Makers of 300 mm plating and cleaning tools need a wafer transfer robot that stands in the middle of the wet tool and serves carriers and process cells at many heights. It carries two wafers at once, one dry and one wet, and touches them only at their edges. While its arm is drawn in, no drip may reach the dry wafer, the robot's own works or the tool's deck. If power or air fails, the wafers must stay held and the lift must stay up.

The deck has six M8 threads in two rows 324 mm apart, at 143 mm pitch, and a duct of clean dry air opens between them. The turning axis lies midway between the rows, 105 mm from the first pair. A separate cabinet supplies servo power at 200 V, 24 V, and 5 V for encoders. Air at 0.4 to 0.5 MPa comes in a 4 mm tube; waste leaves by a hose that fits an 18 mm spigot. Wafers follow SEMI M1, carriers SEMI E1.9 with 10 mm slots.

The maker is a mid-sized robot builder with machining, sheet metal, plastics work and clean assembly. It can buy castings, mouldings, composites, extrusions, coatings and drive parts.

| Target | Value |
|---|---|
| Volume | 120 a year |
| Works cost | under €20,000 |
| Payload | 1 kg, up to 55 mm off the hand's centreline |
| Wafer planes served | 1,120 to 1,920 mm above the deck |
| Reach, axis to wafer centre | at least 540 mm |
| Swing with the arm drawn in | within 330 mm of the axis |
| Turning range | at least 300° |
| Speed, lifting and turning | at least 400 mm/s and 180°/s |
| Full reach stroke | within 1 s |
| Mass | under 100 kg |

## Design

**800 mm of lift under a low hand**

The wafer planes set the layout. I need 800 mm of stroke, yet the hand must come down to 1,120 mm. A single-stage lift under the arm needs a column of about 1,174 mm: 312 to the stop face, 832 of travel with overrun, a 20 mm bumper and a 10 mm top plate. The drip tray sits 80 mm above that and the upper fork 141 mm higher, at 1,395 mm. That fails. A column beside the arm blocks part of the turning circle. So the lift is telescopic, with two stages of 450 mm.

Two motors, one for each stage, would need synchronising and cost more. I put one 400 W motor on the middle stage. Its belt turns a nut that climbs a fixed right-hand ball screw, and a left-hand screw that lifts the mast. Both have 5 mm lead, so the arm rises 10 mm a turn. At 3,000 rpm that is 500 mm/s. The force at the arm is 2π × 1.27 N m × 0.9 / 0.010 m = 718 N. For sizing I allow 40 kg on the mast and 22 kg on the middle stage, which travels half as fast: 392 + 108 = 500 N. Holding this takes 500 × 0.010 / 2π = 0.8 N m, and the motor's brake gives 1.6.

Each stage runs on two size 15 rails with blocks 120 mm apart. The mast hangs 0.1 m in front of its rails, and the hand overhangs at full reach: 392 × 0.1 + 4 kg × 9.8 × 0.45 m is nearly 60 N m, or 500 N on each pair of the mast's blocks; the lift nut, which lifts some 40 mm in front of the rails, takes part of this off. The lift nut stands 101 mm to one side, which adds 392 × 0.101 = 40 N m sideways, some 330 N on each pair. Both are light for blocks rated at about 11 kN each. Bending of the 20 mm stage frame matters more, because the carriage climbs 480 mm above the blocks that hold the frame.

The mass limit decides the metal. The frame's blank, 714 × 264 × 20 mm, weighs 10 kg in aluminium and 30 kg in steel. Plates, uprights and tubes are therefore 6061-T6, milled or turned from stock. The rails' grooves are cut in one set-up with the seats that must line up with them, so the rails need no shimming.

**An arm that folds over its own tray**

The hand needs 314 mm from wrist to wafer centre, which leaves 226 mm for the arm to cover at the 540 mm limit. A linear slide would run its bearings beside the wafers and need a long seal. I choose two links of 150 mm, which fold 39° past their overlapped position and open to 75° beyond it. The wafer centre then reaches 300 × sin 75° + 314 = 604 mm.

Separate elbow and wrist motors would put two more drives and their cables in the arm. Belts do the job for less. A fixed 60-tooth pulley at the shoulder drives 30 teeth at the elbow, and 24 teeth on the elbow post drive 48 at the wrist. The elbow turns twice as far as the shoulder, backward, and the hand stays radial.

The reach motor gives 0.64 N m. Through 40:50 pulleys, less about 0.5 N m of drag in the reducer, and through 51:1 at 75 %, that makes 11 N m. A 1 s stroke of 114° needs 8 rad/s². With 4 kg at 0.3 m and 0.1 kg m² for the links, the inertia is 0.46 kg m², so it takes 4 N m. The turn drive gives (1.27 − 0.75) × 81 × 0.85 = 36 N m. Taking 20 kg at 0.2 m, 0.8 kg m², it reaches 180°/s in 0.2 s with 13 N m. Both sums leave out the drives' own inertia, for which the rest is kept. Both strain-wave units have crossed-roller bearings and hollow shafts, so they carry the overhang and pass the cables.

The links are tubs milled from solid aluminium, their hollows just wide enough for belt and idler. At full reach the elbow carries about 12 N m. Its two bearings sit 44 mm apart, so each takes some 270 N.

**Two wafers in 10 mm slots**

Between two wafers in a carrier there is 10 − 0.775 = 9.2 mm. A fork 3 mm thick with hooks 3.8 mm high takes 6.8 and leaves 2.4. The forks are 20 mm apart, two slots, so both enter a carrier at the same place in their slots. The dry wafer rides above the wet one. Carbon composite would be lighter, but the cost aim favours 316 stainless sheet, laser-cut and ground on both faces. Jack screws level out its sag.

Suction would touch the wafer's face, so I grip the edge. PPSU hooks and pads have seats sloping 8°, which meet only the bevel. Behind the wafer, a yoke on a miniature guide pushes two levers forward. Springs close it and air opens it, so a failure leaves the wafer held. At 5.4 mm of travel the two springs give 2 × 0.105 × 14.6 = 3 N, and the cylinder's return spring about 2 N more, against a wafer weighing 1.3 N. Two slot sensors tell open, held, empty and misplaced.

**Where the water goes**

The tray turns with the arm and lies under the whole drawn-in wafer. Its walls follow the elbow, which sweeps a radius of 200.5 mm; the nearest wall is 10.5 mm away. A moulded or thermoformed tray needs tooling that 120 a year hardly repays. I weld it from flat PVC, 5 mm for the floor and 4 mm for the walls. It drains into a ring-shaped gutter that stays under its spout at every angle.

A bellows round the lift would fold wet surfaces inward. I use three sheet-metal covers instead, one fixed to the base and two hanging, each outside the one below, with gaps that open downward and still lap by 40 mm at full travel. As it rises, the lift takes in about 0.114 m² × 0.5 m/s = 205 m³/h. A fan of 270 m³/h in free air feeds it from the dry duct. Through the base's slots, 0.0064 m², 205 m³/h would pass at nearly 9 m/s; whether the fan manages that must be worked out from its curve, or the slots widened. Lip seals close the arm's joints, and a small air purge keeps water out of the hand.

**Cables, assembly and access**

In each stage the harness hangs in an energy chain of 48 mm bend radius, over nine times the thickest cable. The lines for the reach motor and the hand pass through the hollow turn unit; of these, only one 4 mm cable and one 4 mm tube go on through the posts of the arm, whose bores are 14 mm.

The base is built first, then the middle stage, the carriage with mast and turn drive, the covers, the turret, the tray, the two links and the hand. The lift nut is tightened only once the middle stage has its cap, with the carriage at the top, so that it finds its own centre. Link covers stop short of the next joint and come off alone to open belt and idler. Two hatches in the mast let the turn and reach motors drop out with their pulleys on. Before work under a raised stage, a manual clamp on each stage's rail is closed; it holds 1,200 N, against at most 62 kg × 9.8 = 608 N.

**Against the brief**

- Volume: nothing needs a mould or a die, which suits 120 a year; the hours per robot are still to be worked out.
- Cost: not costed; the parts list must be priced against €20,000. One lift motor, belts in the arm, stock metal, stainless forks and a welded tray serve it.
- Payload: the drives carry it; the lift has 718 − 500 = 218 N left for its 9.8 N. I estimate 1.3 mm of fork sag at 1 kg; this and the 55 mm offset are to be tested.
- Wafer planes: met. The upper fork serves 1,080 to 1,980 mm, the lower one 20 mm less.
- Reach: met, 604 mm.
- Swing: met, 296 mm of 330, at the tray's front corners.
- Turning range: met, 330° for 300°.
- Speed: met by motor speed, 500 mm/s and 210°/s for 400 and 180.
- Reach stroke: torque and speed suffice for 1 s, with a peak of 2 × 114° / 1 s = 228°/s of the drive's 275; to be tested.
- Mass: met by estimate, 72 kg. The 62 kg allowed above for the moving stages, with about 22 for the base, would make 84, still under 100; to be weighed.
- Deck and supplies: met. Six M8 clearance holes lie at 143 mm pitch in rows 324 mm apart, the first pair 105 mm from the axis; there are sockets for power and signals, a union for 4 mm tube and an 18 mm spout.
- Edge contact: met by the sloped seats.
- Drips: the tray covers the drawn-in wafer; sealing is to be tested under spray.
- Power or air failure: met by springs and brake, as long as the lift belt is whole.
- Broken lift belt: missed; the raised stages would fall.

One weak spot I can't accept: the brake sits behind the lift belt, so a broken belt is not caught and the raised stages would fall. Before release, the rotary nut and the left-hand screw must each get a spring-applied brake of their own, tripped as soon as nut or screw no longer turns in step with the motor, and shown to catch the stages when the belt breaks; the model doesn't have these brakes yet. Their seats, their torque and the sensing of nut and screw are still to be worked out. At rest the nut's brake must hold 62 kg × 9.8 × 0.005 / 2π = 0.48 N m and the screw's 392 × 0.005 / 2π = 0.31 N m, but each must also stop a stage that has begun to fall. Room is short: with the lift down, only some 22 mm are free between the nut's lower end and the foot of the fixed screw.

Some others stay open. Both forks reach out together, so the idle one needs free space too; the toolmaker must say whether every carrier and cell leaves it, or each fork needs a drive of its own. The stage frame may tilt by about 1 mrad as the carriage climbs, so station heights must be taught in place. In a carrier slot little more than 1 mm is left to each side of the fork, which makes levelling part of every service; whether tilt, sag and the carrier's tolerances fit into it must be added up.

design.py (build123d, millimetres) builds the pieces and their assembly, and ends with product, the parts list, where each made piece names the folder of its shop programs. Its other words: bodies: what moves as one, the first standing still; joins: how the copies of a body hold; joints: a tree, each at 0 in the pose drawn; stops: copies that meet at the end of a range; couples: gears, screws, belts and cables; springs: their two ends; cables: drawn only; order: each copy with the way it comes from, and how far; show: about six seconds of the product at work; stands: false if it is held, hung or bolted down; mounted: what a wall, door or bench holds; yearly: how many are made in a year; spec: the ratings, loads, sizes and flows of such a product; turn: leaves its place by turning; drives: what moves each axis; tools: tool points with their payload. Part 1 of 6:

FILE: design.py
import math
from collections import namedtuple
from functools import cache

from build123d import *


def both(*points):
    """Each point with its mirror image in y."""
    return [(x, side * y, *rest) for x, y, *rest in points for side in ((1, -1) if y else (1,))]


def symmetric(*half):
    """A closed outline from its +y half."""
    return [*half, *[(x, -y, *rest) for x, y, *rest in reversed(half) if y]]


def polar(radius, *angles, centre=(0, 0)):
    return [(centre[0] + radius * math.cos(math.radians(a)), centre[1] + radius * math.sin(math.radians(a))) for a in angles]


def circle_of(count, radius, start=0, centre=(0, 0)):
    return polar(radius, *[start + 360 * k / count for k in range(count)], centre=centre)


def shifted(points, by):
    return [(x + by[0], y + by[1], *rest) for x, y, *rest in points]


# ---- Screws, dowels and fits
PITCH = {1.6: 0.35, 2: 0.4, 2.5: 0.45, 3: 0.5, 4: 0.7, 5: 0.8, 6: 1, 8: 1.25}
CLEARANCE = {1.6: 1.8, 2: 2.4, 2.5: 2.9, 3: 3.4, 4: 4.5, 5: 5.5, 6: 6.6, 8: 9}
CAP_HEAD = {2: 3.8, 2.5: 4.5, 3: 5.5, 4: 7, 5: 8.5, 6: 10, 8: 13}
COUNTERBORE = {2: 4.3, 3: 6.5, 4: 7.8, 5: 9.5, 6: 11, 8: 14}
HEX_KEY = {2: 1.5, 2.5: 2, 3: 2.5, 4: 3, 5: 4, 6: 5, 8: 6}
SUNK = 0.15  # a countersunk head lies this far under the face
DOWEL_TIGHT, DOWEL_EASY = -0.02, 0.02
BEARING_GRIP = 0.02  # interference of a pressed ring
PILOT_PLAY = 0.06  # on diameter, taken off the spigot
LEAD_IN = 0.5
EDGE_BREAK = 0.4
GASKET_T, GASKET_GAP = 0.6, 0.5  # fluororubber, free and squeezed
# The covers of links and gripper box seat on metal, and squeeze a strip of closed-cell EPDM sponge, stuck in a rebate, by 30 %
SPONGE_T, REBATE_DEPTH, REBATE_W, REBATE_PLAY = 2, 1.4, 3, 0.2
TRAY_GASKET_T, TRAY_GASKET_GAP = 1.2, 1
COVER_T = 2.5
SHEET_T, SHEET_R = 1.21, 2
SKIN_T, ROOF_T = 1.21, 0.91  # covers of the pedestal, and the board's roof

# ---- Axes
LINK = 150
FOLD = 39  # each link stands this far behind the overlapped pose
STRETCH = 75  # and this far ahead of it at full reach
SWEEP, SWEEP_OVER = FOLD + STRETCH, 0.5  # the shoulder's stop lies so far beyond each end
TURN = 165  # to each side
STAGE_STROKE = 450  # two stages, 900 in all
# The lift stands parked on its lower bumpers. A limit switch trips just beyond each end of a stage's stroke; the brake then needs 15 from full speed
OVERTRAVEL, LIMIT_TRIP = 16, 1
STAGE_TRAVEL = STAGE_STROKE + 2 * OVERTRAVEL
GRIP_STROKE = 7
PAYLOAD_KG = 1
ELBOW = polar(LINK, FOLD - 90)[0]
WRIST = (2 * ELBOW[0], 0)
TRAY_Z = 904  # tray floor over the mounting face

# ---- Timing belts: GT profile in the arm, HTD in the drives
Groove = namedtuple("Groove", "depth bottom_r flank_r flank_offset tip_r")  # Gates GT form: each flank is struck from beyond the groove's middle
Belt = namedtuple("Belt", "pitch width back pitch_line face groove")  # the cords lie pitch_line outside the tips
FINE, COARSE = Belt(3, 9, 1.2, 0.38, 9.5, Groove(1.17, 0.85, 1.52, 0.61, 0.25)), Belt(5, 12, 1.9, 0.57, 14, Groove(1.97, 1.4, 2.54, 1.05, 0.5))
DRIVE_FACE, DRIVE_GROOVE_W, DRIVE_GROOVE_DEPTH = 11, 2, 1.25  # the bought HTD pulleys, with plain round grooves
SHOULDER_TEETH, ELBOW_TEETH, POST_TEETH, WRIST_TEETH = 60, 30, 24, 48
DRIVE_TEETH, REACH_MOTOR_TEETH = 50, 40
DRIVE_PULLEY_L, DRIVE_HUB_L = 20, 7
TURN_CENTRES, REACH_CENTRES = 57, 46.25  # belts 264 and 228 long
MOTOR_SLIDE = (-1.5, 1)  # from there, to fit and to tension the belt
KEYS, KEY_L = {10: (3, 3, 1.8), 14: (5, 5, 3), 30: (8, 7, 4)}, 16  # DIN 6885, by shaft: width, height, depth of the seat
END_WASHER, END_THREAD = (4.3, 20, 2), 10


def tip_radius(teeth, belt=FINE):
    return teeth * belt.pitch / math.tau - belt.pitch_line


# ---- Bought units, catalogue sizes
Motor = namedtuple("Motor", "square length flange pilot shaft shaft_l screw bolt_r")
Reducer = namedtuple("Reducer", "flange flange_h pilot output output_h spigot cover_h shaft hollow screw flange_r output_r")
Guide = namedtuple("Guide", "rail_w rail_h length holes pitch screw width height block_l lift across along depth")
REACH_MOTOR = Motor(60, 77, 8, 50, 14, 30, 5, 35)
TURN_MOTOR = Motor(60, 99, 8, 50, 14, 30, 5, 35)
LIFT_MOTOR = Motor(60, 152, 8, 50, 14, 30, 5, 35)
REACH_UNIT = Reducer(90, 18, 75, 70, 16, 45, 5, 30, 21, 3, 42, 31)
TURN_UNIT = Reducer(110, 20, 90, 85, 19, 60, 8, 38, 29, 4, 51, 38.5)
LIFT_GUIDE = Guide(15, 15, 700, 12, 60, 4, 34, 28, 61, 4.3, 26, 26, 5)
RAIL_CLAMP, RAIL_CLAMP_PLAY = LIFT_GUIDE._replace(width=47, block_l=25, lift=6, along=15), 0.2
GRIP_GUIDE = Guide(7, 4.8, 40, 3, 15, 2, 17, 8, 22.5, 1.5, 12, 8, 2.5)
JOINT_BEARING, POST_BEARING, SCREW_BEARING = (25, 37, 7), (20, 32, 7), (8, 22, 7)
IDLER_BEARING, LARGE_IDLER_BEARING = (10, 19, 5), (10, 30, 9)
JOINT_SEAL, SHOULDER_SEAL = (50, 58, 4), (70, 78, 5)
REACH_RATIO, TURN_RATIO = 51, 81  # flexspline fixed, circular spline out
SCREW_D, SCREW_LEAD = 16, 5

# ---- Pedestal: base, x toward the tail, heights over the mounting face
BASE_T, PLINTH_H = 16, 4  # the floor stands so far over the flange, and the covers reach down outside it
BASE_FRONT, BASE_HALF = -126, 150  # inside the covers
BASE_FLANGE, MOUNT_Y = 22, BASE_HALF + 12
BASE_DRAINS, BASE_DRAIN_D = both((-75, 110), (60, 125), (180, 0)), 8.5
MOUNT_HOLES = both((-105, MOUNT_Y), (38, MOUNT_Y), (181, MOUNT_Y))
MOUNT_DOWELS = [(-35, MOUNT_Y), (110, -MOUNT_Y)]
LEVEL_SCREWS = both((-80, MOUNT_Y), (156, MOUNT_Y))
FOOT_Z, FOOT_T = 84, 16  # of the middle stage
FRAME_Z = FOOT_Z + FOOT_T
BUMPER_D, BUMPER_L, BUMPER_THREAD, BUMPER_STUD = 20, 20, 6, 10
BLOCK_FOOT, BLOCK_SPAN, BLOCK_SCREW_SUNK = FRAME_Z + BUMPER_L, 181, 4.5  # the blocks on a rail stand 120 apart
BLOCK_ZS = (BLOCK_FOOT + LIFT_GUIDE.block_l / 2, BLOCK_FOOT + BLOCK_SPAN - LIFT_GUIDE.block_l / 2)
RAIL_CLAMP_Z = BLOCK_FOOT + BLOCK_SPAN / 2
SADDLE_Z, SADDLE_T, SADDLE_FLANGE = BLOCK_FOOT + BLOCK_SPAN, 25, 11
STOP_Z = SADDLE_Z + SADDLE_FLANGE  # the saddle's ears and the frame's lugs meet the upper bumpers with this face
STAGE_TOP, TOP_T = STOP_Z + STAGE_TRAVEL + BUMPER_L, 10
RAIL_Y, RAIL_Z, RAIL_GROOVE = 60, FRAME_Z + 2, 1.5
FRAME_X, FRAME_T = 106, 20  # front face of the middle stage's plate
FRAME_BACK = FRAME_X + FRAME_T
UPRIGHT_X = FRAME_BACK + LIFT_GUIDE.height - RAIL_GROOVE
UPRIGHT_D, UPRIGHT_W, UPRIGHT_L = 50, 36, STAGE_TOP - BASE_T
BASE_BACK, UPRIGHT_SIDE = UPRIGHT_X + UPRIGHT_D, RAIL_Y + UPRIGHT_W / 2
UPRIGHTS = both((UPRIGHT_X, RAIL_Y))
UPRIGHT_SCREWS, UPRIGHT_FOOT_DOWELS, UPRIGHT_HEAD_DOWEL = [(12, 10), (38, 10), (12, -10), (38, -10)], [(7, 0), (43, 0)], (25, 0)
DOWEL_D, DOWEL_L, DOWEL_HOLE_L = 6, 16, 10
POST_W = 20
CORNER_POSTS = both((BASE_FRONT + 14, BASE_HALF - POST_W / 2))
COVER_ZS = (70, 300, 530, 760)
COVER_SEAM, SEAM_GAP = (BASE_FRONT + BASE_BACK) / 2, 1
SEAM_LAP, SEAM_FLANGE, SEAM_PLAY = 12, 1.2, 0.05  # of the H strips that join the covers' halves
SEAM_END_GAP = 2  # under the top plate, for the strip to grow into
TOP_SCREW_XS = (-60, 20, 56, 170)
STOP_POSTS, STOP_POST_L = [(104, -58), (114, 108)], FOOT_Z - BUMPER_L - BASE_T  # to each side of the lift belt
TOP_BUMPERS, CAP_BUMPERS = both((139, 27)), both((18, 114))
FLAG_Z, FLAG_H = 140, 30
SWITCH_ZS = (FLAG_Z - FLAG_H / 2 + OVERTRAVEL - LIMIT_TRIP, 180, FLAG_Z + FLAG_H / 2 + OVERTRAVEL + STAGE_STROKE + LIMIT_TRIP)  # lower limit, home, upper limit
SWITCH_X, SWITCH_PITCH, SWITCH_SLOT = 17, 19, 6.7
BOARD_T = 1.6
BASE_BOARD, BASE_BOARD_AT, BASE_BOARD_LIFT = (100, 70), (52, 0), 6
BASE_BOARD_HOLES = both((45, 30), (-45, 30))
BOARD_TOP, ROOF_LIFT, ROOF_EAVES = BASE_T + BASE_BOARD_LIFT + BOARD_T, 20, 4
CELL_AT, CELL_HOLDER_HOLES, CELL_HOLDER_HOLE = (-17, 5), [(-23.24, 6), (23.24, -6)], 2.64  # Keystone 2460 holder
BASE_PLUGS = {"lift encoder": 33, "turn encoder": 18, "home": 5, "reach encoder": -8, "hand": -26}  # along the board's right edge
SWITCH_PLUGS, CONTROL_PLUG_Y, FAN_PLUG_Y = (30, 15, 0), 8, -15
PANEL_Z, SOCKET_Y, SOCKET_THREAD, UNION_Y, UNION_THREAD, EARTH_Y = 38, 20, 20, -119, 12, 110
FRAME_EARTH = (142, EARTH_Y)
FAN, FAN_T, FAN_AT, FAN_PITCH = 120, 38, (-64, 0), 105
GRILLE_SLOT, GRILLE_PITCH, GRILLE = 9, 13, (62, 88, 104, 112, 112, 104, 88, 62)  # lengths of the slots under the fan

# ---- Pedestal: middle stage
FRAME_L = STAGE_TOP - FRAME_Z
STAGE_FRONT, STAGE_HALF, STAGE_CORNER, STAGE_GAP = -108, 132, 55, 4.5
STAGE_PLAN = symmetric((FRAME_BACK, STAGE_HALF), (STAGE_FRONT + STAGE_CORNER, STAGE_HALF, 4), (STAGE_FRONT, STAGE_HALF - STAGE_CORNER, 4))
FRAME_SCREWS, FRAME_DOWELS = both((FRAME_X + FRAME_T / 2, 46), (FRAME_X + FRAME_T / 2, 72)), both((FRAME_X + FRAME_T / 2, 122))
FRAME_DOWEL_FLOAT = 0.5  # of the second dowel in its slot, each way
FRAME_BAYS = [(66, 162), (222, 455), (465, 698)]  # lightening pockets, over the foot
STOP_LUG, STOP_LUG_SCREW_ZS, STOP_LUG_SUNK = (24, 20, 40), (-10, -30), 11
FIXED_SCREW, TURNING_SCREW, LIFT_MOTOR_AT, LIFT_IDLER = (142, 0), (62, 101), (20, 0), (81, 1)  # belt 531 long, 21 more than the way round its pulleys; the idler takes up 2 each way
SCREW_FOOT, SCREW_FOOT_GROOVE, SCREW_FLATS, SCREW_FOOT_BOLTS, SCREW_FOOT_SUNK = (20, 44, 14), 5, 10, both((0, 14)), 5.5
FIXED_SCREW_Z = BASE_T + SCREW_FOOT[2] - SCREW_FOOT_GROOVE
FIXED_SCREW_L = STAGE_TOP - FIXED_SCREW_Z
FOOT_TONGUE = 37
NUT_HOUSING, NUT_FLANGE, NUT_FLANGE_T, NUT_BOLT_R, NUT_SLEEVE, NUT_L = 48, 64, 6, 28, 30, 59
NUT_RACE, NUT_RACE_Z, NUT_RACE_L = 37, -11, 49
SLEEVE_NUT_D, SLEEVE_NUT_T, SLEEVE_NUT_PITCH, SLEEVE_NUT_SLOT = 45, 7, 1.5, (5, 2)  # lock nut KM6
TAB_WASHER_D, TAB_WASHER_T, TAB_R, TAB_W, TAB_GROOVE = 38, 1.25, 24.5, 4.6, 2.5  # tab washer MB6
SLEEVE_SHOULDER = 38
SUPPORT_D, SUPPORT_FLANGE, SUPPORT_T, SUPPORT_BOLT_R = 36, 44, 10, 22
SUPPORT_RINGS_Z, SUPPORT_RECESS, SUPPORT_NUT_FLATS, SUPPORT_NUT_T, SUPPORT_NUT_PITCH = -10, 28, 19, 8, 1  # FK12, with its lock nut
LIFT_NUT_D, LIFT_NUT_FLANGE, LIFT_NUT_T, LIFT_NUT_L = 28, 48, 10, 50
LIFT_NUT_HOLES = polar(19, 0, 45, 135, 180, 225, 315)  # DIN 69051 flange
LIFT_NUT_SCREWS = LIFT_NUT_HOLES[:4]
JOURNAL_D, JOURNAL_L, DRIVE_END_D = 12, 24, 10
LIFT_MOTOR_SEAT = 7
LIFT_PULLEY_Z = FOOT_Z + LIFT_MOTOR_SEAT - LIFT_MOTOR.shaft_l
FLAG_REACH, FLAG_FOOT, FLAG_SCREWS = 31, 26, [(17, 7), (17, -7)]
FLAG_Y = UPRIGHT_SIDE + SWITCH_SLOT

# ---- Pedestal: carriage and mast
CARRIAGE_T, CARRIAGE_HALF = 16, 77
CARRIAGE_X = FRAME_X + RAIL_GROOVE - LIFT_GUIDE.height - CARRIAGE_T
FOOT_BUMPERS = both((CARRIAGE_X + CARRIAGE_T / 2, 26))
GUSSET_T, GUSSET_L = 10, 105
GUSSET_BACK_ZS, GUSSET_TOP_XS = (30, 150), (30, 85)
SADDLE_SCREWS = both((CARRIAGE_X + CARRIAGE_T / 2, 12), (CARRIAGE_X + CARRIAGE_T / 2, 36))
SADDLE_BACK, EAR_HALF, EAR_Y = 53, 12, 126
SADDLE_WINDOW = symmetric((SADDLE_BACK, 48, 12), (-62, 48, 7), (-62, 24, 4), (-86, 24, 7))
MAST_D, MAST_WALL, MAST_GAP = 200, 6, 4.5
MAST_Z, MAST_TOP = SADDLE_Z + SADDLE_FLANGE, TRAY_Z - 27
MAST_SOCKET, MAST_SOCKET_L, MAST_PLAY, MAST_BAND = 190, 15, 0.25, 4  # the tubes' ends are bored for saddle and shelf
MAST_PLUG = MAST_SOCKET - MAST_PLAY
WINDOW_W, CAN_WINDOW_W, WINDOW_H, WINDOW_R = 100, 80, 117, 10  # a motor passes through with its pulley on
HATCH_ANGLE, HATCH_LAP, HATCH_SCREW_ANGLE = 38, 10, 34
MAST_SCREWS, MAST_SCREW_START, MAST_THREAD = 8, 22.5, 8.5
GUTTER_R, GUTTER_H, GUTTER_RIM, GUTTER_T, GUTTER_COLLAR = 213, 23, 16, 4, 108
GUTTER_SCREWS, GUTTER_OUTLET = circle_of(6, (MAST_D - MAST_WALL) / 2), (0, 190)

# ---- Pedestal: the stage's cover hangs outside the base's, and the mast's outside that. Each gap opens downward, still laps by 40 at full stroke,
# and carries the fan's air outward, so no wetted wall ever goes inside
SKIRT_L, SKIRT_STEP, SKIRT_EDGE = 540, 6, 8
STAGE_SKIRT, MAST_SKIRT = ((BASE_BACK - COVER_SEAM + k * SKIRT_STEP, BASE_HALF + k * SKIRT_STEP) for k in (1, 2))  # half length and half width, inside
SKIRT_SCREW_XS, SKIRT_SCREW_Y, SKIRT_RIM = (22, 140), 80, 16
COVER_FRAME_FEET, COVER_FRAME_FOOT, COVER_FRAME_LIFT, COVER_FRAME_ARM = both((92, 120), (-40, 120)), 18, 4, 24
MAST_ROOF_T, MAST_ROOF_EAVES = 4, 4
GUTTER_Z = MAST_TOP + GUTTER_T - GUTTER_H
STAGE_SKIRT_TOP, MAST_SKIRT_TOP = STAGE_TOP + TOP_T + COVER_FRAME_LIFT + SKIRT_EDGE, GUTTER_Z - MAST_ROOF_T

# ---- Pedestal: in each stage the harness runs in an energy chain, which hangs in a loop
CHAIN_T, CHAIN_W, CHAIN_R = 15, 50, 48  # the bend is over nine diameters of the thickest cable
CHAIN_RISE = 249  # the fixed end stands so far over the moving one: 20 links of 20
BRACKET_H, BRACKET_FLOOR, BRACKET_WALL, BRACKET_DROP, BRACKET_SCREWS = 30, 2.5, 3, 12, [(8, 22), (-8, 22)]
CHAIN_BLOCK, CHAIN_BLOCK_SCREWS = (12, 46, 20), both((6, 17))
Chain = namedtuple("Chain", "fixed_x moving_x y z")  # middles of the two legs, and the height of the moving end
LOWER_CHAIN = Chain(UPRIGHT_X - CHAIN_T / 2, UPRIGHT_X - CHAIN_T / 2 - 2 * CHAIN_R, -UPRIGHT_SIDE - 2 - CHAIN_W / 2, FRAME_Z - BRACKET_DROP)
UPPER_CHAIN = Chain(SADDLE_BACK - CHAIN_T / 2 - 2 * CHAIN_R, SADDLE_BACK - CHAIN_T / 2, 0, SADDLE_Z + SADDLE_T - BRACKET_DROP)
CHAIN_ANGLE, CHAIN_ANGLE_T, CHAIN_ANGLE_SCREW_XS = 50, 5, (14, 40)
CHAIN_ANGLE_Z = LOWER_CHAIN.z + CHAIN_RISE
LOOP_R, TIE_HOLE = 16, 4.5  # bends that lie still
TIE_POST_L, TIE_POST_X, TIE_POST_ZS = 50, 31, (150, 290)
CABLE_POST_HEAD = 24  # stands over the chain's bracket, and takes the last tie
CABLE_POST, CABLE_POST_SCREWS = (10, 40, UPPER_CHAIN.z + CHAIN_RISE + BRACKET_H + CABLE_POST_HEAD - FRAME_Z), both((0, 12))
CABLE_POST_AT = (UPPER_CHAIN.fixed_x - CHAIN_T / 2 - CABLE_POST[0] / 2, UPPER_CHAIN.y)

# ---- Turret, heights over the tray floor
FLOOR_T = 5
PLATE_D, PLATE_T, PLATE_RECESS, HUB_RECESS = 320, 14, 1, 2.5
PLATE_TOP = -FLOOR_T - TRAY_GASKET_GAP
PLATE_Z = PLATE_TOP - PLATE_T
CAN_D, CAN_WALL, CAN_L = 182, 8, 172
CAN_SPIGOT, CAN_SOCKET, CAN_PLAY = 180, 168, 0.2
CAN_Z = PLATE_Z + PLATE_RECESS - CAN_L
CAN_SCREWS = circle_of(8, (CAN_D - CAN_WALL) / 2)
CAN_FLOOR_SCREWS = CAN_SCREWS[1:]  # none under the window
CAN_FLOOR_T, SHELF_T = 12, 12
REACH_UNIT_Z = PLATE_Z + PLATE_RECESS
TURN_UNIT_Z = CAN_Z - CAN_FLOOR_T - TURN_UNIT.output_h
SHELF_AT, SHELF_SKIRT = TRAY_Z + TURN_UNIT_Z, 166  # over the mounting face
UNIT_SCREWS, UNIT_SPIGOT_H = 8, 2
MOTOR_PLATE_T, MOTOR_PLATE_NOTCH, PILLAR_OUT, PILLAR_ANGLES = 15, 24, 10, (60, 120, 240, 300)
REACH_PILLAR_D, PILLAR_SEAT = 16, 2
NUT_BAR_W, NUT_BAR_T = 10, 4.76
CLAMP_T, CLAMP_HALF, CLAMP_GAP, CLAMP_SCREW_Y, CLAMP_Z, CLAMP_DOWEL = 16, 19.5, 0.5, 14.5, -6.5, (4, 8)  # holds the shoulder post
STOP_R, HOME_SENSOR_AT, HOME_LEAD_AT = 66, (-12, -76), (26, -70)
HOME_RELIEF_D, HOME_RELIEF = 143, 4  # the turret's floor steps back over the home sensor, which then sees only its target
SLEEVE_D, SLEEVE_STEP, SLEEVE_BORE = 27, 26, 23
HUB_D, HUB_H, HUB_BOSS, HUB_RELIEF = 211, 10, 204, 160
HUB_SCREWS, HUB_SCREW_SUNK = circle_of(8, 96, 22.5), 5
HUB_RUN_OUT = 1.6  # pitches of drilled hole under the hub's threads, which are cut with a bottoming tap
HUB_CEILING = 2
STOP_PIN_R, STOP_PIN, STOP_SLEEVE, STOP_GROOVE_W, STOP_GROOVE_DEPTH = 62, (6, 14), (6, 10, 6), 11, 4.5
STOP_PIN_AT = polar(STOP_PIN_R, FOLD + 90 - SWEEP / 2)[0]  # under the upper arm's rear end at mid-reach
RING_D = 268
TRAY_SCREWS = circle_of(16, 150)

# ---- Tray: inner faces of its walls, anticlockwise from the front
WALL_T, WALL_H, SHELF_H, LOW_WALL_H = 4, 140, 32, 80
WALLS = [(-270, -111), (-168, -211), (57, -211), (139, -167), (231, -18), (230, 21), (220, 70), (191, 71), (65, 160), (-231, 160), (-286, 58)]
RISERS = [(-135, WALLS[8][1]), (-221, 47), (-221, -45), (-135, WALLS[1][1])]
HIGH_WALL_L = 57  # the front wall on the elbow side keeps its full height so far
RELIEF_DEPTH, RELIEF_L, RELIEF_Z = 1.5, 15, 70  # thinned where the tail comes near
FRONT_R, LIP_H = 292, 5
DRAIN_AT, DRAIN_D, SPOUT_D, SPOUT_L = (-196, 0), 13, 18, 28

# ---- Shipping lock
LOCK_T, LOCK_HALF, LOCK_H, LOCK_WEB_X, LOCK_END_X, LOCK_FOOT_R = 1.9, 57, 67, -108, 62, 129
LOCK_SCREWS = both((-123, 16))
LOCK_FINGER_X, LOCK_FINGER_HALF, LOCK_FINGER_H = 37.5, 20, 113  # bars the wrist box outward, as the shoulder's stop does backward

# ---- Arm: x along each link, from the joint that carries it
# well: a belt passes down round the pulley's barrel. The room is no wider than belt and idler need, so that thick walls carry the hand's twist
Link = namedtuple("Link", "z height root_r tip_r boss_r room belt_way well room_end cover_screws cover_corner idler idler_room recess bridge tie")
Bridge = namedtuple("Bridge", "inner outer half end thickness")  # radii about the next joint, half width, and where it ends along the link
UPPER = Link(12, 35.5, 74, 50, 50, (55, 28), 50, 29.5, 120, ((-68, 0), *both((0, 68), (62.5, 60), (120, 46))), 4, (85, 30), 18.5, (45, 115, 13),
             Bridge(46, 54.5, 42.5, 135, 6), (72, 0))  # belt 535 long
FORE = Link(74, 28.5, 50, 32, 37, (30, 27), 14, 28, 92, ((-44, 0), *both((20, 38.5), (62.5, 38), (105, 26))), 7, (42, 13.5), 13, (56, 115, 12),
            Bridge(29, 44, 28.5, 132, 6), (51, -6.5))  # belt 411 long
LINK_FLOOR, LINK_SKIN, PAD_R, POCKET_R, COVER_SEAM_GAP = 7, 3, 4.5, 4.5, 0.5  # inside
LINK_PILOT, JOINT_WELL = 1.5, 26.5
BRIDGE_PLAY, BRIDGE_SCREWS = 0.1, polar(50.25, 130, -130, centre=(LINK, 0))
CHANNEL_W, CHANNEL_L, CHANNEL_FLOOR = 11, 52, 1.5  # cable way under each post
TIE_BRACKET_W, TIE_BRACKET_H, TIE_BRACKET_DROP, TIE_THREAD = 8, 16, 5.5, 4.2  # its top lies so far under the link's cover
TIE_FOOT_X, TIE_WEB_X, TIE_NOTCH_X, TIE_TIP_X, TIE_NOTCH_D = 5, -7, -17, -21, 3  # from its screw
POST_Z, POST_FLANGE, POST_FLANGE_T, POST_SHOULDER, POST_BORE = 6, 44, 4.5, 28.5, 14
POST_BOLT_R = 17.5
POST_SCREWS, POST_DOWEL = circle_of(4, POST_BOLT_R, 45), (POST_BOLT_R, 0)
PULLEY_Z, PULLEY_LIP, BARREL_D, BARREL_HOLE = 11, 1, JOINT_SEAL[0], 34
BARREL_BOLT_R = (BARREL_D + JOINT_BEARING[1]) / 4
BARREL_SCREWS = circle_of(6, BARREL_BOLT_R)
TIMING_SLOT = 3  # a link turns on its pulley by nearly 8 deg, so that the hand can be set radial
TIMING_SLOTS = [[(x - side * y * TIMING_SLOT / BARREL_BOLT_R, y + side * x * TIMING_SLOT / BARREL_BOLT_R) for side in (-0.5, 0.5)] for x, y in BARREL_SCREWS]
NUT_D, NUT_T, NUT_FLATS, NUT_PITCH, NUT_LOCK_Z = 32, 6, 29, 1, 3.2
IDLER_FOOT, IDLER_THROW, IDLER_SHOULDER, IDLER_HEAD, IDLER_HEAD_D, IDLER_FLATS = 4.2, 1.8, 12.5, 4, 15.8, 14
IDLER_SCREW_L, LARGE_IDLER_SCREW_L, IDLER_THREAD = 25, 30, 6.8
COLLAR_TOP, BRIGHT_RING_T, WRIST_RING_T = 68, 5, 4
COLLAR_ROOM, COLLAR_GASKET_BORE = 2 * UPPER.well, 72
COLLAR_SCREWS, WRIST_RING_SCREWS = polar(42, 35, 105, -105, -35), polar(33, 40, 110, -110, -40)
SHOULDER_POST_BORE, SHOULDER_PULLEY_WEB = 14, 5
GROMMET_L, GROMMET_RIM, GROMMET_LANE = 6, (18, 2), 3
SHAFT_Z = REACH_UNIT_Z + REACH_UNIT.output_h
SHAFT_L = UPPER.z + LINK_PILOT - SHAFT_Z

# ---- Hand: x from the wrist axis, the forks point to -x
BOX_Z, BOX_H, BOX_FLOOR = 107, 41.5, 5
BOX_FRONT, BOX_BACK, BOX_HALF, BOX_CORNER, BOX_BLEND = -140, -43.5, 59, 9, 3.5
BOX_ROOM = symmetric((-53, 45, 5), (-59, 49, 5), (-64, 55, 5), (-126, 55, 5))
BOX_DRAINS, BOX_DRAIN_D = both((-57.5, 30)), 1  # weep holes, fine enough to keep the purge's pressure
LID_POST = 4.5  # half the width of the post that takes the lid's front screw
LID_SCREWS = both((-134, 53), (-50, 53), (-48, 0), (-135.5, 0))
TAIL_R, TAIL_H, TAIL_ROOM_R, TAIL_SOCKET, TAIL_FLOOR = 37.5, 30, 30, 7, 11
TAIL_SCREWS = both((-34.5, 33.5), (0, 33.5), (33.5, 0))
TAIL_ROOM_X = BOX_BACK + 3.5
PASSAGE_D, PASSAGE_Y, PASSAGE_Z, PASSAGE_SLOPE = 12.5, 12, 19, 15  # from the tail down into the box
PASSAGE_WAY = Vector(math.cos(math.radians(PASSAGE_SLOPE)), 0, math.sin(math.radians(PASSAGE_SLOPE)))
STRIP_FRONT, STRIP_HALF, ROOT_END, ROOT_HALF, ROOT_PLAY = -149, 49.5, -130.5, 45.5, 0.5
STRIP_SCREWS = both((-144.5, 40.5), (-144.5, 0))
ROOT_SCREWS = [*STRIP_SCREWS, *both((-135, 28.5))]  # the second row lies under the lid
FORK_DOWELS, FORK_DOWEL = both((-135, 14)), (3, 30)
FORK_T, FORK_TOP, FORK_PITCH = 3, 141, 20  # two slots of a 300 mm carrier (SEMI E1.9, E47.1)
FORK_LEVELS = (FORK_TOP - FORK_PITCH, FORK_TOP)
# Each fork is levelled by set screws, against which the root's screws draw it: four from below set height, pitch and roll of both,
# and two in the upper fork tip it about a ridge on the spacer
JACK_GAP, ROOT_RIDGE, STRIP_T = 0.5, 2.5, 6.5
LOWER_JACKS, UPPER_JACKS = both((-146, 35), (-133.5, 35)), both((-133.5, 22))
FORK_HALF, SLOT_HALF, SLOT_END = 60, 38, -272
FORK_EDGE = [(ROOT_END, ROOT_HALF, 4), (-187, ROOT_HALF, 30), (-268, FORK_HALF, 30), (-456.5, FORK_HALF, 1), (-461, 49, 1), (-447, 49, 8), (-440, SLOT_HALF, 8)]
HOOK_PLAN = [(-460.5, 49.5, 1), (-449, 49.5, 1), (-448.5, 52, 1), (-454, 55, 2), (-452.5, 59.5, 1), (-456.5, 59.5, 1)]
HOOK_SCREW, HOOK_SINK, HOOK_STEP_X = (-456.5, 52.5), 1, -448
HOOK_H, HOOK_WALL = 3.8, 0.7  # 6.8 with its fork, in the 9.2 between two wafers
HOOK_PEGS, PEG_D, PEG_L = [(-451.5, 51.3), (-455, 57.3)], 2, 1.5
WAFER_D, WAFER_X, WAFER_LIFT, STOP_H = 300, -314, 2.5, 5.5  # SEMI M1 wafer, 0.775 thick
SEAT_SLOPE, RAMP, WAFER_PLAY = 8, 30, 3  # the seats touch only the wafer's bevel; ramps lead it into a pocket that is this much longer
PAD_PLAN = [(STRIP_FRONT, 30), (STRIP_FRONT, 45), (-167, 45), (-173, 44, 1), (-174, 41, 1), (-166.5, 39.5, 2), (-165.5, 30, 1)]
PAD_T, PAD_SEAT_X, PAD_STOP, PAD_SCREW = 1.5, -166.5, (-165, -156, 30, 37), (-160.5, 33.5)
PAD_SCREW_D, PAD_THREAD = 1.6, 3.7
SIDE_FRONT, SIDE_BACK, SIDE_T, SIDE_Z, SIDE_H = -128, -57, 5, 109, 42
SIDE_SCREWS = [(x, z) for x in (-121, -64) for z in (6, SIDE_H - 8)]
SIDE_X = (SIDE_FRONT + SIDE_BACK) / 2

# ---- Gripper, heights over its fork's top
DECK_Z, DECK_T, DECK_HALF, DECK_FRONT, DECK_BACK = -9, 3, 49, -125, -62
DECK_SCREWS = both((-119, 43.5), (-68, 43.5))
YOKE_Z, YOKE_T, YOKE_FRONT, YOKE_BACK, YOKE_HALF = DECK_Z + DECK_T + GRIP_GUIDE.height, 3, -96, -85, 71
YOKE_X = (YOKE_FRONT + YOKE_BACK) / 2
YOKE_END_SCREWS = [(YOKE_X - 3, 68.5), (YOKE_X + 3, 68.5)]
YOKE_LUG, GRIP_RAIL_X = (4, 8, 5.5), YOKE_X - GRIP_STROKE / 2
SLOT_GAP, SHUTTER_T, SHUTTER_PLAY, SHUTTER_LAP, SHUTTER_GRIP, SHUTTER_DRAIN = 0.3, 1.5, 0.1, 2.7, 0.06, 12
CYLINDER, CYLINDER_Y, ROD_D, ROD_Z = (21, 16, 12), 22, 4, 5.5
CYLINDER_SCREWS = [(-5, 5.5), (-16, -5.5)]  # from its front face
SPRING_Y, SPRING_D, SPRING_WIRE, SPRING_L, SPRING_FREE, SPRING_COILS = 35, 5, 0.4, 14, 34, 22
SENSOR, SENSOR_HOLE, SENSOR_SPOT, SENSOR_GAP = (24, 6, 6), 18, 3, 0.6
SMALL_HEAD_SUNK = 2.2  # of the M2 screws in home sensor, cylinders and valves
#. Rear one alone: open; neither: a wafer out of its seat; front one alone: held; both: empty
OPEN_UNTIL, HELD_FROM, EMPTY_FROM = 0.8, 4.9, 6.2  # travel of the yoke; a wafer stops it at 5.4
FRONT_BEAM_X, REAR_BEAM_X, VANE_Y, VANE_W, VANE_DROP, VANE_WINDOW = -109, -79.5, -20, 2, 1, 1.6
GRIP_SENSOR, GRIP_SENSOR_SLOT, GRIP_SENSOR_FOOT, GRIP_SENSOR_SET = (6, 13.4, 10.5), 6, (12, 2), 1.5  # its foot's slots set it so far each way
GRIP_SENSOR_SCREWS = both((7.5, 4.2))
HOME_TARGET = (HOME_SENSOR_AT[0] + SENSOR_SPOT, HOME_SENSOR_AT[1])
LEVER_Z, LEVER_T, LEVER_OUT, LEVER_IN, LEVER_END, LEVER_TIP = 1.5, 3, 81, 69, -97, -162
PUSHER_Y, PUSHER_W, PUSHER_Z, PUSHER_NOSE, PUSHER_TAIL = 55, 11, -1, 6.5, 8
PUSHER_R = 5
GRIP_HELD = LEVER_TIP - PUSHER_NOSE + PUSHER_R - WAFER_X - math.sqrt((WAFER_D / 2 + PUSHER_R) ** 2 - (PUSHER_Y - PUSHER_W / 2 + PUSHER_R) ** 2)  # travel onto a wafer
LEVER_PLAN = [(LEVER_TIP, PUSHER_Y + PUSHER_W / 2), (-155, PUSHER_Y + PUSHER_W / 2, 5), (-146.5, LEVER_OUT, 8), (LEVER_END, LEVER_OUT), (LEVER_END, LEVER_IN),
              (-139.5, LEVER_IN, 5), (-148, PUSHER_Y - PUSHER_W / 2, 9), (LEVER_TIP, PUSHER_Y - PUSHER_W / 2)]
PUSHER_SCREWS = [(-158, PUSHER_Y - 3), (-158, PUSHER_Y + 3)]
LEVER_SCREWS = [(-101, 71.5), (-101, 78)]
BLOCK_Z, BLOCK_H, BLOCK_IN, BLOCK_FRONT, BLOCK_NUT_X = -1, 10, 66, -108, -88.5
BLOCK_STEP_X = LEVER_END + 0.5
BLOCK_PLAN = [(BLOCK_FRONT, LEVER_IN, 1), (BLOCK_STEP_X, LEVER_IN, 1.3), (BLOCK_STEP_X, BLOCK_IN), (YOKE_BACK, BLOCK_IN), (YOKE_BACK, 73.5, 1), (BLOCK_NUT_X, 73.5, 1.3),
              (BLOCK_NUT_X, 79), (-93, LEVER_OUT, 6), (BLOCK_FRONT, LEVER_OUT, 1)]
ADJUSTER_Y, ADJUSTER_L, BLOCK_PIN_HOLE = 77, 16, (-91.5, 73.5)

# ---- In the tail
VALVE, VALVE_AT, VALVE_SCREWS = (16, 24, 14), (-29.5, 16.5), [(-5, -8), (5, 8)]
VALVE_FRONT, VALVE_BACK = (VALVE_AT[0] + side * VALVE[0] / 2 for side in (-1, 1))
THROTTLES, THROTTLE_L, PURGE_AT, PURGE_L = [(-3, 10), (3.5, 10)], 12, (0.5, 4), 4  # across and up, on the valves' back
FITTING_FLATS, FITTING_THREAD = 5, 3
HAND_BOARD, HAND_BOARD_AT, HAND_BOARD_LIFT, HAND_BOARD_HOLES = (26, 30), (-25, -13), 4, [(-9.5, 11.5), (9.5, -11.5)]
HAND_PLUGS = {"hand": (7, 3), "valves": (0, 9.8), "lower sensors": (-7, -8), "upper sensors": (-7, 2.8)}


# ======== Places, sketches and holes that many pieces use

X, Y, Z = Vector(1, 0, 0), Vector(0, 1, 0), Vector(0, 0, 1)
BELOW, ABOVE = (Align.CENTER, Align.CENTER, Align.MAX), (Align.CENTER, Align.CENTER, Align.MIN)


def facing(way, points):
    """Places on a face that looks this way."""
    return [Plane(origin=tuple(p), z_dir=way).location for p in points]


def on_top(points, z=0):
    return [Pos(x, y, z) for x, y in points]


def under(points, z=0):
    return [Pos(x, y, z) * Rot(180, 0, 0) for x, y in points]


def on_sides(half, points):
    """Places at (x, z) on two faces that lie half to each side."""
    return [p for side in (1, -1) for p in facing(Y * side, [(x, side * half, z) for x, z in points])]


def radial(points, z):
    return [Plane(origin=(x, y, z), z_dir=(x, y, 0)).location for x, y in points]


def around(diameter, z):
    """Places for the mast's radial screws."""
    return radial(circle_of(MAST_SCREWS, diameter / 2, MAST_SCREW_START), z)


def within(frames, places):
    return [frame * place for frame in (frames if isinstance(frames, list) else [frames]) for place in places]


def outline(corners):
    """A sketch through corners (x, y) or (x, y, radius)."""
    with BuildSketch() as plan:
        Polygon(*[c[:2] for c in corners], align=None)
        for x, y, *radius in corners:
            if radius:
                fillet(plan.vertices().sort_by_distance((x, y, 0))[0], radius[0])
    return plan.sketch


def rectangle(x0, x1, y0, y1, radius=0):
    corner = (radius,) if radius else ()
    return outline([(x0, y0, *corner), (x1, y0, *corner), (x1, y1, *corner), (x0, y1, *corner)])


def disc(diameter, centre=(0, 0), bore=0):
    with BuildSketch() as plan, Locations(centre):
        Circle(diameter / 2)
        if bore:
            Circle(bore / 2, mode=Mode.SUBTRACT)
    return plan.sketch


def hexagon(across_flats):
    return outline(circle_of(6, across_flats / math.sqrt(3)))


def half_section(corners):
    """The sketch of a turned piece, through corners (diameter, z) or (diameter, z, chamfer)."""
    points, spots = [], [Vector(c[0] / 2, c[1]) for c in corners]
    for k, (corner, here) in enumerate(zip(corners, spots)):
        sides = (spots[k - 1], spots[(k + 1) % len(spots)])
        points += [here + (side - here).normalized() * corner[2] for side in sides] if len(corner) > 2 else [here]
    return Plane.XZ * outline([(p.X, p.Y) for p in points])


def boss(sketch, z0, z1, mode=Mode.ADD):
    extrude(Pos(0, 0, z0) * sketch, amount=z1 - z0, dir=Z, mode=mode)


def pocket(sketch, z0, z1):
    boss(sketch, z0, z1, Mode.SUBTRACT)


def holes(places, diameter, depth, lead_in=0):
    with Locations(*places):
        Cylinder(diameter / 2, depth, align=BELOW, mode=Mode.SUBTRACT)
        if lead_in:
            Cone(diameter / 2, diameter / 2 + lead_in, lead_in, align=BELOW, mode=Mode.SUBTRACT)


def drilled(places, size, depth):
    holes(places, CLEARANCE[size], depth)


def countersunk(places, size, depth):
    holes(places, CLEARANCE[size], depth, size + SUNK - CLEARANCE[size] / 2)


def counterbored(places, size, depth, sunk):
    drilled(places, size, depth)
    holes(places, COUNTERBORE[size], sunk)


def tapped(places, size, depth, blind=True, run_out=3):
    """Threads stand at their major diameter; a blind one is drilled run_out pitches deeper."""
    holes(places, size, depth)
    if blind:
        holes(places, round(size - PITCH[size] + 0.01, 1), depth + run_out * PITCH[size])


def slots(spans, width, z0, z1):
    with BuildSketch() as plan:
        for a, b in spans:
            SlotCenterPoint((Vector(a) + Vector(b)) / 2, b, width)
    pocket(plan.sketch, z0, z1)


def widened(sketch, by):
    with BuildSketch() as plan:
        add(sketch)
        offset(amount=by)
    return plan.sketch


def gasket(plan, room, screws, thickness=GASKET_T):
    with BuildPart() as sheet:
        boss(plan, 0, thickness)
        pocket(room, 0, thickness)
        for points, size in screws:
            holes(on_top(points, thickness), size + 0.2, thickness)
    return sheet.part


def break_top_edge(part):
    chamfer(part.faces().filter_by(Plane.XY).sort_by(Axis.Z)[-1].outer_wire().edges(), EDGE_BREAK)


def groove_arcs(teeth, belt):
    """A GT groove on +x, as five arcs through three points: tip, flank, bottom, flank, tip."""
    form, tips = belt.groove, tip_radius(teeth, belt)
    bottom = Vector(tips - form.depth + form.bottom_r, 0)
    flank = bottom + Vector(math.sqrt((form.flank_r - form.bottom_r) ** 2 - form.flank_offset ** 2), -form.flank_offset)
    reach, apart = tips - form.tip_r, form.flank_r + form.tip_r
    tip = Vector(polar(reach, heading((0, 0), tuple(flank)) + math.degrees(math.acos((reach ** 2 + flank.length ** 2 - apart ** 2) / (2 * reach * flank.length))))[0])

    def toward(centre, radius, *ways):
        return centre + sum((way.normalized() for way in ways), Vector()).normalized() * radius

    tip_arc = [toward(tip, form.tip_r, *ways) for ways in ([tip], [tip, flank - tip], [flank - tip])]
    flank_arc = [toward(flank, form.flank_r, *ways) for ways in ([tip - flank], [tip - flank, bottom - flank], [bottom - flank])]
    half = [[(p.X, p.Y) for p in arc] for arc in (tip_arc, flank_arc)]
    other = [[(x, -y) for x, y in reversed(arc)] for arc in reversed(half)]
    return [*half, [half[1][2], (tips - form.depth, 0), other[0][0]], *other]


def grooves(teeth, z0, z1, belt=FINE):
    """Cuts the grooves of a GT pulley."""
    arcs = groove_arcs(teeth, belt)
    (x, y), out = arcs[0][0], 1.02
    with BuildSketch(mode=Mode.PRIVATE) as groove:
        with BuildLine():
            for arc in arcs:
                ThreePointArc(*arc)
            Polyline((x, -y), (out * x, -out * y), (out * x, out * y), (x, y))
        make_face()
    with BuildSketch() as plan, PolarLocations(0, teeth):
        add(groove.sketch)
    pocket(plan.sketch, z0, z1)


def round_grooves(teeth, z0, z1):
    with BuildSketch() as plan, PolarLocations(tip_radius(teeth) - DRIVE_GROOVE_DEPTH + 3 * DRIVE_GROOVE_W / 4, teeth):
        SlotOverall(3 * DRIVE_GROOVE_W / 2, DRIVE_GROOVE_W)
    pocket(plan.sketch, z0, z1)


def arc_slot(radius, start, end, width):
    """The sketch of a slot along an arc about the origin, from angle to angle."""
    with BuildSketch() as plan:
        with BuildLine(mode=Mode.PRIVATE) as line:
            CenterArc((0, 0), radius, start, end - start)
        SlotArc(line.edge(), width)
    return plan.sketch


def folded(corners, thickness=SHEET_T, radius=SHEET_R):
    """The section of bent sheet that lies to the right of a line through corners."""
    points = [Vector(c) for c in corners]
    ways = [(b - a).normalized() for a, b in zip(points, points[1:])]
    near, far = [], []
    for p, before, after in zip(points, [ways[0], *ways], [*ways, ways[-1]]):
        q = p + (before + after).cross(Z) * (thickness / (1 + before.dot(after)))
        turn = before.cross(after).Z
        radii = [(), ()] if abs(turn) < 1e-9 else [(radius,), (radius + thickness,)][::1 if turn > 0 else -1]
        near.append((p.X, p.Y, *radii[0]))
        far.append((q.X, q.Y, *radii[1]))
    return outline(near + far[::-1])


# ======== Base

def rail_holes(guide):
    return [(k - (guide.holes - 1) / 2) * guide.pitch for k in range(guide.holes)]


def block_holes(guide):
    return both((guide.along / 2, guide.across / 2), (-guide.along / 2, guide.across / 2))


RAIL_ZS = [RAIL_Z + LIFT_GUIDE.length / 2 + step for step in rail_holes(LIFT_GUIDE)]
BLOCK_SCREWS = [(side * RAIL_Y + dy, z + dz) for side in (1, -1) for z in BLOCK_ZS for dz, dy in block_holes(LIFT_GUIDE)]
RAIL_CLAMP_SCREWS = [(RAIL_Y + dy, RAIL_CLAMP_Z + dz) for dz, dy in block_holes(RAIL_CLAMP)]
UPRIGHT_FEET = [p for foot in UPRIGHTS for p in shifted(UPRIGHT_SCREWS, foot)]
UPRIGHT_HEADS = [p for foot in UPRIGHTS for p in shifted(UPRIGHT_SCREWS[::3], foot)]
UPRIGHT_DOWELS = [p for foot in UPRIGHTS for p in shifted(UPRIGHT_FOOT_DOWELS, foot)]
TOP_DOWELS = shifted(UPRIGHTS, UPRIGHT_HEAD_DOWEL)
SWITCH_SCREWS = [(SWITCH_X, z + side * SWITCH_PITCH / 2) for z in SWITCH_ZS for side in (1, -1)]
FAN_HOLES = circle_of(4, FAN_PITCH / math.sqrt(2), 45)
GRILLE_SLOTS = [[(FAN_AT[0] + (k - (len(GRILLE) - 1) / 2) * GRILLE_PITCH, FAN_AT[1] + side * (length - GRILLE_SLOT) / 2) for side in (-1, 1)] for k, length in enumerate(GRILLE)]
TOP_EDGE = [(x, STAGE_TOP + TOP_T / 2) for x in TOP_SCREW_XS]
FRONT_COVER_SCREWS = [*[(CORNER_POSTS[0][0], z) for z in COVER_ZS], *TOP_EDGE[:2]]
FRONT_COVER_LINE = [(COVER_SEAM - SEAM_GAP / 2, BASE_HALF), (BASE_FRONT, BASE_HALF), (BASE_FRONT, -BASE_HALF), (COVER_SEAM - SEAM_GAP / 2, -BASE_HALF)]
REAR_COVER_LINE = [(COVER_SEAM + SEAM_GAP / 2, -BASE_HALF), (BASE_BACK, -BASE_HALF), (BASE_BACK, BASE_HALF), (COVER_SEAM + SEAM_GAP / 2, BASE_HALF)]
COVER_Z = BASE_T - PLINTH_H + 0.5
COVER_H = STAGE_TOP + TOP_T - COVER_Z
SEAM_SLOT = SKIN_T / 2 + SEAM_PLAY

SEAM_QUARTER = [(SEAM_GAP / 2 - 2 * SEAM_PLAY, SEAM_SLOT), (SEAM_LAP, SEAM_SLOT), (SEAM_LAP, SEAM_SLOT + SEAM_FLANGE)]
SEAM_SECTION = symmetric(*SEAM_QUARTER, *[(-x, y) for x, y in reversed(SEAM_QUARTER)])


def make_base_plate():
    """The fan draws clean, dry air through its slots from the tool's supply duct; holes outside the fan's frame drain the floor."""
    with BuildPart() as plate:
        boss(rectangle(BASE_FRONT - 4, BASE_BACK + 4, -BASE_HALF - BASE_FLANGE, BASE_HALF + BASE_FLANGE, 8), 0, BASE_T - PLINTH_H)
        boss(rectangle(BASE_FRONT, BASE_BACK, -BASE_HALF, BASE_HALF, 4), BASE_T - PLINTH_H, BASE_T)
        holes(on_top(BASE_DRAINS, BASE_T), BASE_DRAIN_D, BASE_T)
        drilled(on_top(MOUNT_HOLES, BASE_T), 8, BASE_T)  # six M8 bolts into the tool's frame
        holes(on_top(MOUNT_DOWELS, BASE_T), 8 + DOWEL_EASY, BASE_T)
        tapped(on_top(LEVEL_SCREWS, BASE_T), 8, BASE_T, blind=False)
        counterbored(under([*UPRIGHT_FEET, *CORNER_POSTS, *STOP_POSTS]), 6, BASE_T, 7)
        holes(on_top(UPRIGHT_DOWELS, BASE_T), DOWEL_D + DOWEL_TIGHT, BASE_T)
        slots(GRILLE_SLOTS, GRILLE_SLOT, 0, BASE_T)
        tapped(on_top(shifted(SCREW_FOOT_BOLTS, FIXED_SCREW), BASE_T), 5, 9)
        tapped(on_top([FRAME_EARTH, *shifted(FAN_HOLES, FAN_AT)], BASE_T), 4, 9)
        tapped(on_top(shifted(BASE_BOARD_HOLES, BASE_BOARD_AT), BASE_T), 3, 8)
    return plate.part


def make_screw_foot():
    """Carries the fixed ball screw and holds its flats. It slides out sideways, and the lift belt then passes under the screw."""
    long, wide, high = SCREW_FOOT
    with BuildPart() as foot:
        Box(long, wide, high, align=ABOVE)
        pocket(rectangle(-long, long, -SCREW_FLATS / 2 - 0.1, SCREW_FLATS / 2 + 0.1), high - SCREW_FOOT_GROOVE, high)
        counterbored(on_top(SCREW_FOOT_BOLTS, high), 5, high, SCREW_FOOT_SUNK)
    return foot.part


def make_upright():
    """Its ends are milled square to the rail's groove; dowels clock it on the base and space it under the top plate."""
    with BuildPart() as upright:
        boss(rectangle(0, UPRIGHT_D, -UPRIGHT_W / 2, UPRIGHT_W / 2), 0, UPRIGHT_L)
        pocket(rectangle(0, RAIL_GROOVE, -LIFT_GUIDE.rail_w / 2 - 0.03, LIFT_GUIDE.rail_w / 2 + 0.03), 0, UPRIGHT_L)
        tapped(facing(-X, [(RAIL_GROOVE, 0, z - BASE_T) for z in RAIL_ZS]), 4, 9)
        tapped(facing(X, [(UPRIGHT_D, 0, z - BASE_T) for z in COVER_ZS]), 4, 9)
        tapped(facing(Y, [(x, UPRIGHT_W / 2, z - BASE_T) for x, z in SWITCH_SCREWS]), 3, 7)
        tapped(facing(-Y, [(TIE_POST_X, -UPRIGHT_W / 2, z - BASE_T) for z in TIE_POST_ZS]), 4, 7.5)
        tapped(facing(-Y, [(x, -UPRIGHT_W / 2, CHAIN_ANGLE_Z + BRACKET_H / 2 - BASE_T) for x in CHAIN_ANGLE_SCREW_XS]), 4, 8.5)
        tapped(under(UPRIGHT_SCREWS) + on_top(UPRIGHT_SCREWS[::3], UPRIGHT_L), 6, 14)
        holes(under(UPRIGHT_FOOT_DOWELS) + on_top([UPRIGHT_HEAD_DOWEL], UPRIGHT_L), DOWEL_D + DOWEL_EASY, DOWEL_HOLE_L)
    return upright.part


def make_stop_post():
    """Carries a bumper under the middle stage's foot."""
    with BuildPart() as post:
        Box(POST_W, POST_W, STOP_POST_L, align=ABOVE)
        tapped(under([(0, 0)]) + on_top([(0, 0)], STOP_POST_L), BUMPER_THREAD, 14)
    return post.part


def make_chain_angle():
    """Holds the lower chain's fixed end beside an upright; origin at its heel."""
    leg, wall, middle = CHAIN_ANGLE, CHAIN_ANGLE_T, -LOWER_CHAIN.y - UPRIGHT_SIDE
    with BuildPart() as angle:
        boss(outline([(0, 0), (leg, 0), (leg, wall), (wall, wall), (wall, leg), (0, leg)]), 0, BRACKET_H)
        drilled(facing(-X, [(0, y, BRACKET_H / 2) for y in CHAIN_ANGLE_SCREW_XS]), 4, wall)
        tapped(facing(-Y, [(middle + across, 0, z) for across, z in BRACKET_SCREWS]), 3, wall, blind=False)
    return angle.part


def make_board_roof():
    """Keeps drips and grease off the interface board."""
    long, wide = (size / 2 + ROOF_EAVES for size in BASE_BOARD)
    with BuildPart() as roof:
        boss(rectangle(-long, long, -wide, wide, 3), 0, ROOF_T)
        drilled(on_top(BASE_BOARD_HOLES, ROOF_T), 3, ROOF_T)
    return roof.part


def make_corner_post():
    with BuildPart() as post:
        Box(POST_W, POST_W, UPRIGHT_L, align=ABOVE)
        tapped(under([(0, 0)]) + on_top([(0, 0)], UPRIGHT_L), 6, 14)
        tapped(facing(Y, [(0, POST_W / 2, z - BASE_T) for z in COVER_ZS]), 4, 9)
    return post.part


def make_top_plate():
    with BuildPart() as plate:
        boss(rectangle(BASE_FRONT, BASE_BACK, -BASE_HALF, BASE_HALF, 4), 0, TOP_T)
        front, half = STAGE_FRONT - STAGE_GAP, STAGE_HALF + STAGE_GAP
        pocket(outline(symmetric((FRAME_BACK + 2.5, half, 6), (front + STAGE_CORNER, half, 6), (front, half - STAGE_CORNER, 6))), 0, TOP_T)
        counterbored(on_top([*UPRIGHT_HEADS, *CORNER_POSTS, FIXED_SCREW], TOP_T), 6, TOP_T, 6)
        holes(on_top(TOP_DOWELS, TOP_T), DOWEL_D + DOWEL_TIGHT, TOP_T)
        tapped(on_top(TOP_BUMPERS, TOP_T), BUMPER_THREAD, TOP_T, blind=False)
        tapped(on_sides(BASE_HALF, [(x, TOP_T / 2) for x in TOP_SCREW_XS]), 4, 6.5)
    return plate.part


def seam_strip(length):
    """An H section, its slots along x. It is stuck to the rear half of a cover with sealant, and the front half slides into it."""
    with BuildPart() as strip:
        boss(outline(SEAM_SECTION), 0, length)
    return strip.part


def make_base_seam_strip():
    return seam_strip(UPRIGHT_L - SEAM_END_GAP)


def make_seam_strip():
    return seam_strip(SKIRT_L - SKIRT_EDGE)


def make_front_cover():
    with BuildPart() as cover:
        boss(folded(FRONT_COVER_LINE, SKIN_T), 0, COVER_H)
        drilled(on_sides(BASE_HALF + SKIN_T, shifted(FRONT_COVER_SCREWS, (0, -COVER_Z))), 4, SKIN_T)
    return cover.part


def on_panel(points, lower=0):
    """Places at (y, z) on the outside of the rear cover."""
    return facing(X, [(BASE_BACK + SKIN_T, y, z - lower) for y, z in points])


REAR_COVER_SCREWS = [(side * RAIL_Y, z) for side in (1, -1) for z in COVER_ZS]
SOCKETS = [(-SOCKET_Y, PANEL_Z), (SOCKET_Y, PANEL_Z)]


def make_rear_cover():
    with BuildPart() as cover:
        boss(folded(REAR_COVER_LINE, SKIN_T), 0, COVER_H)
        drilled(on_sides(BASE_HALF + SKIN_T, shifted(TOP_EDGE[2:], (0, -COVER_Z))), 4, SKIN_T)
        drilled(on_panel([*REAR_COVER_SCREWS, (EARTH_Y, PANEL_Z)], COVER_Z), 4, SKIN_T)
        holes(on_panel(SOCKETS, COVER_Z), SOCKET_THREAD + 0.3, SKIN_T)
        holes(on_panel([(UNION_Y, PANEL_Z)], COVER_Z), UNION_THREAD + 0.3, SKIN_T)
    return cover.part


# ======== Middle stage

def motor_holes(motor, centre=(0, 0)):
    return circle_of(4, motor.bolt_r, 45, centre)


NUT_SCREWS, SUPPORT_SCREWS = circle_of(4, NUT_BOLT_R, 45), circle_of(4, SUPPORT_BOLT_R, 45)
FLAG_LINE = [(FLAG_REACH, 0), (0, 0), (0, FLAG_FOOT)]
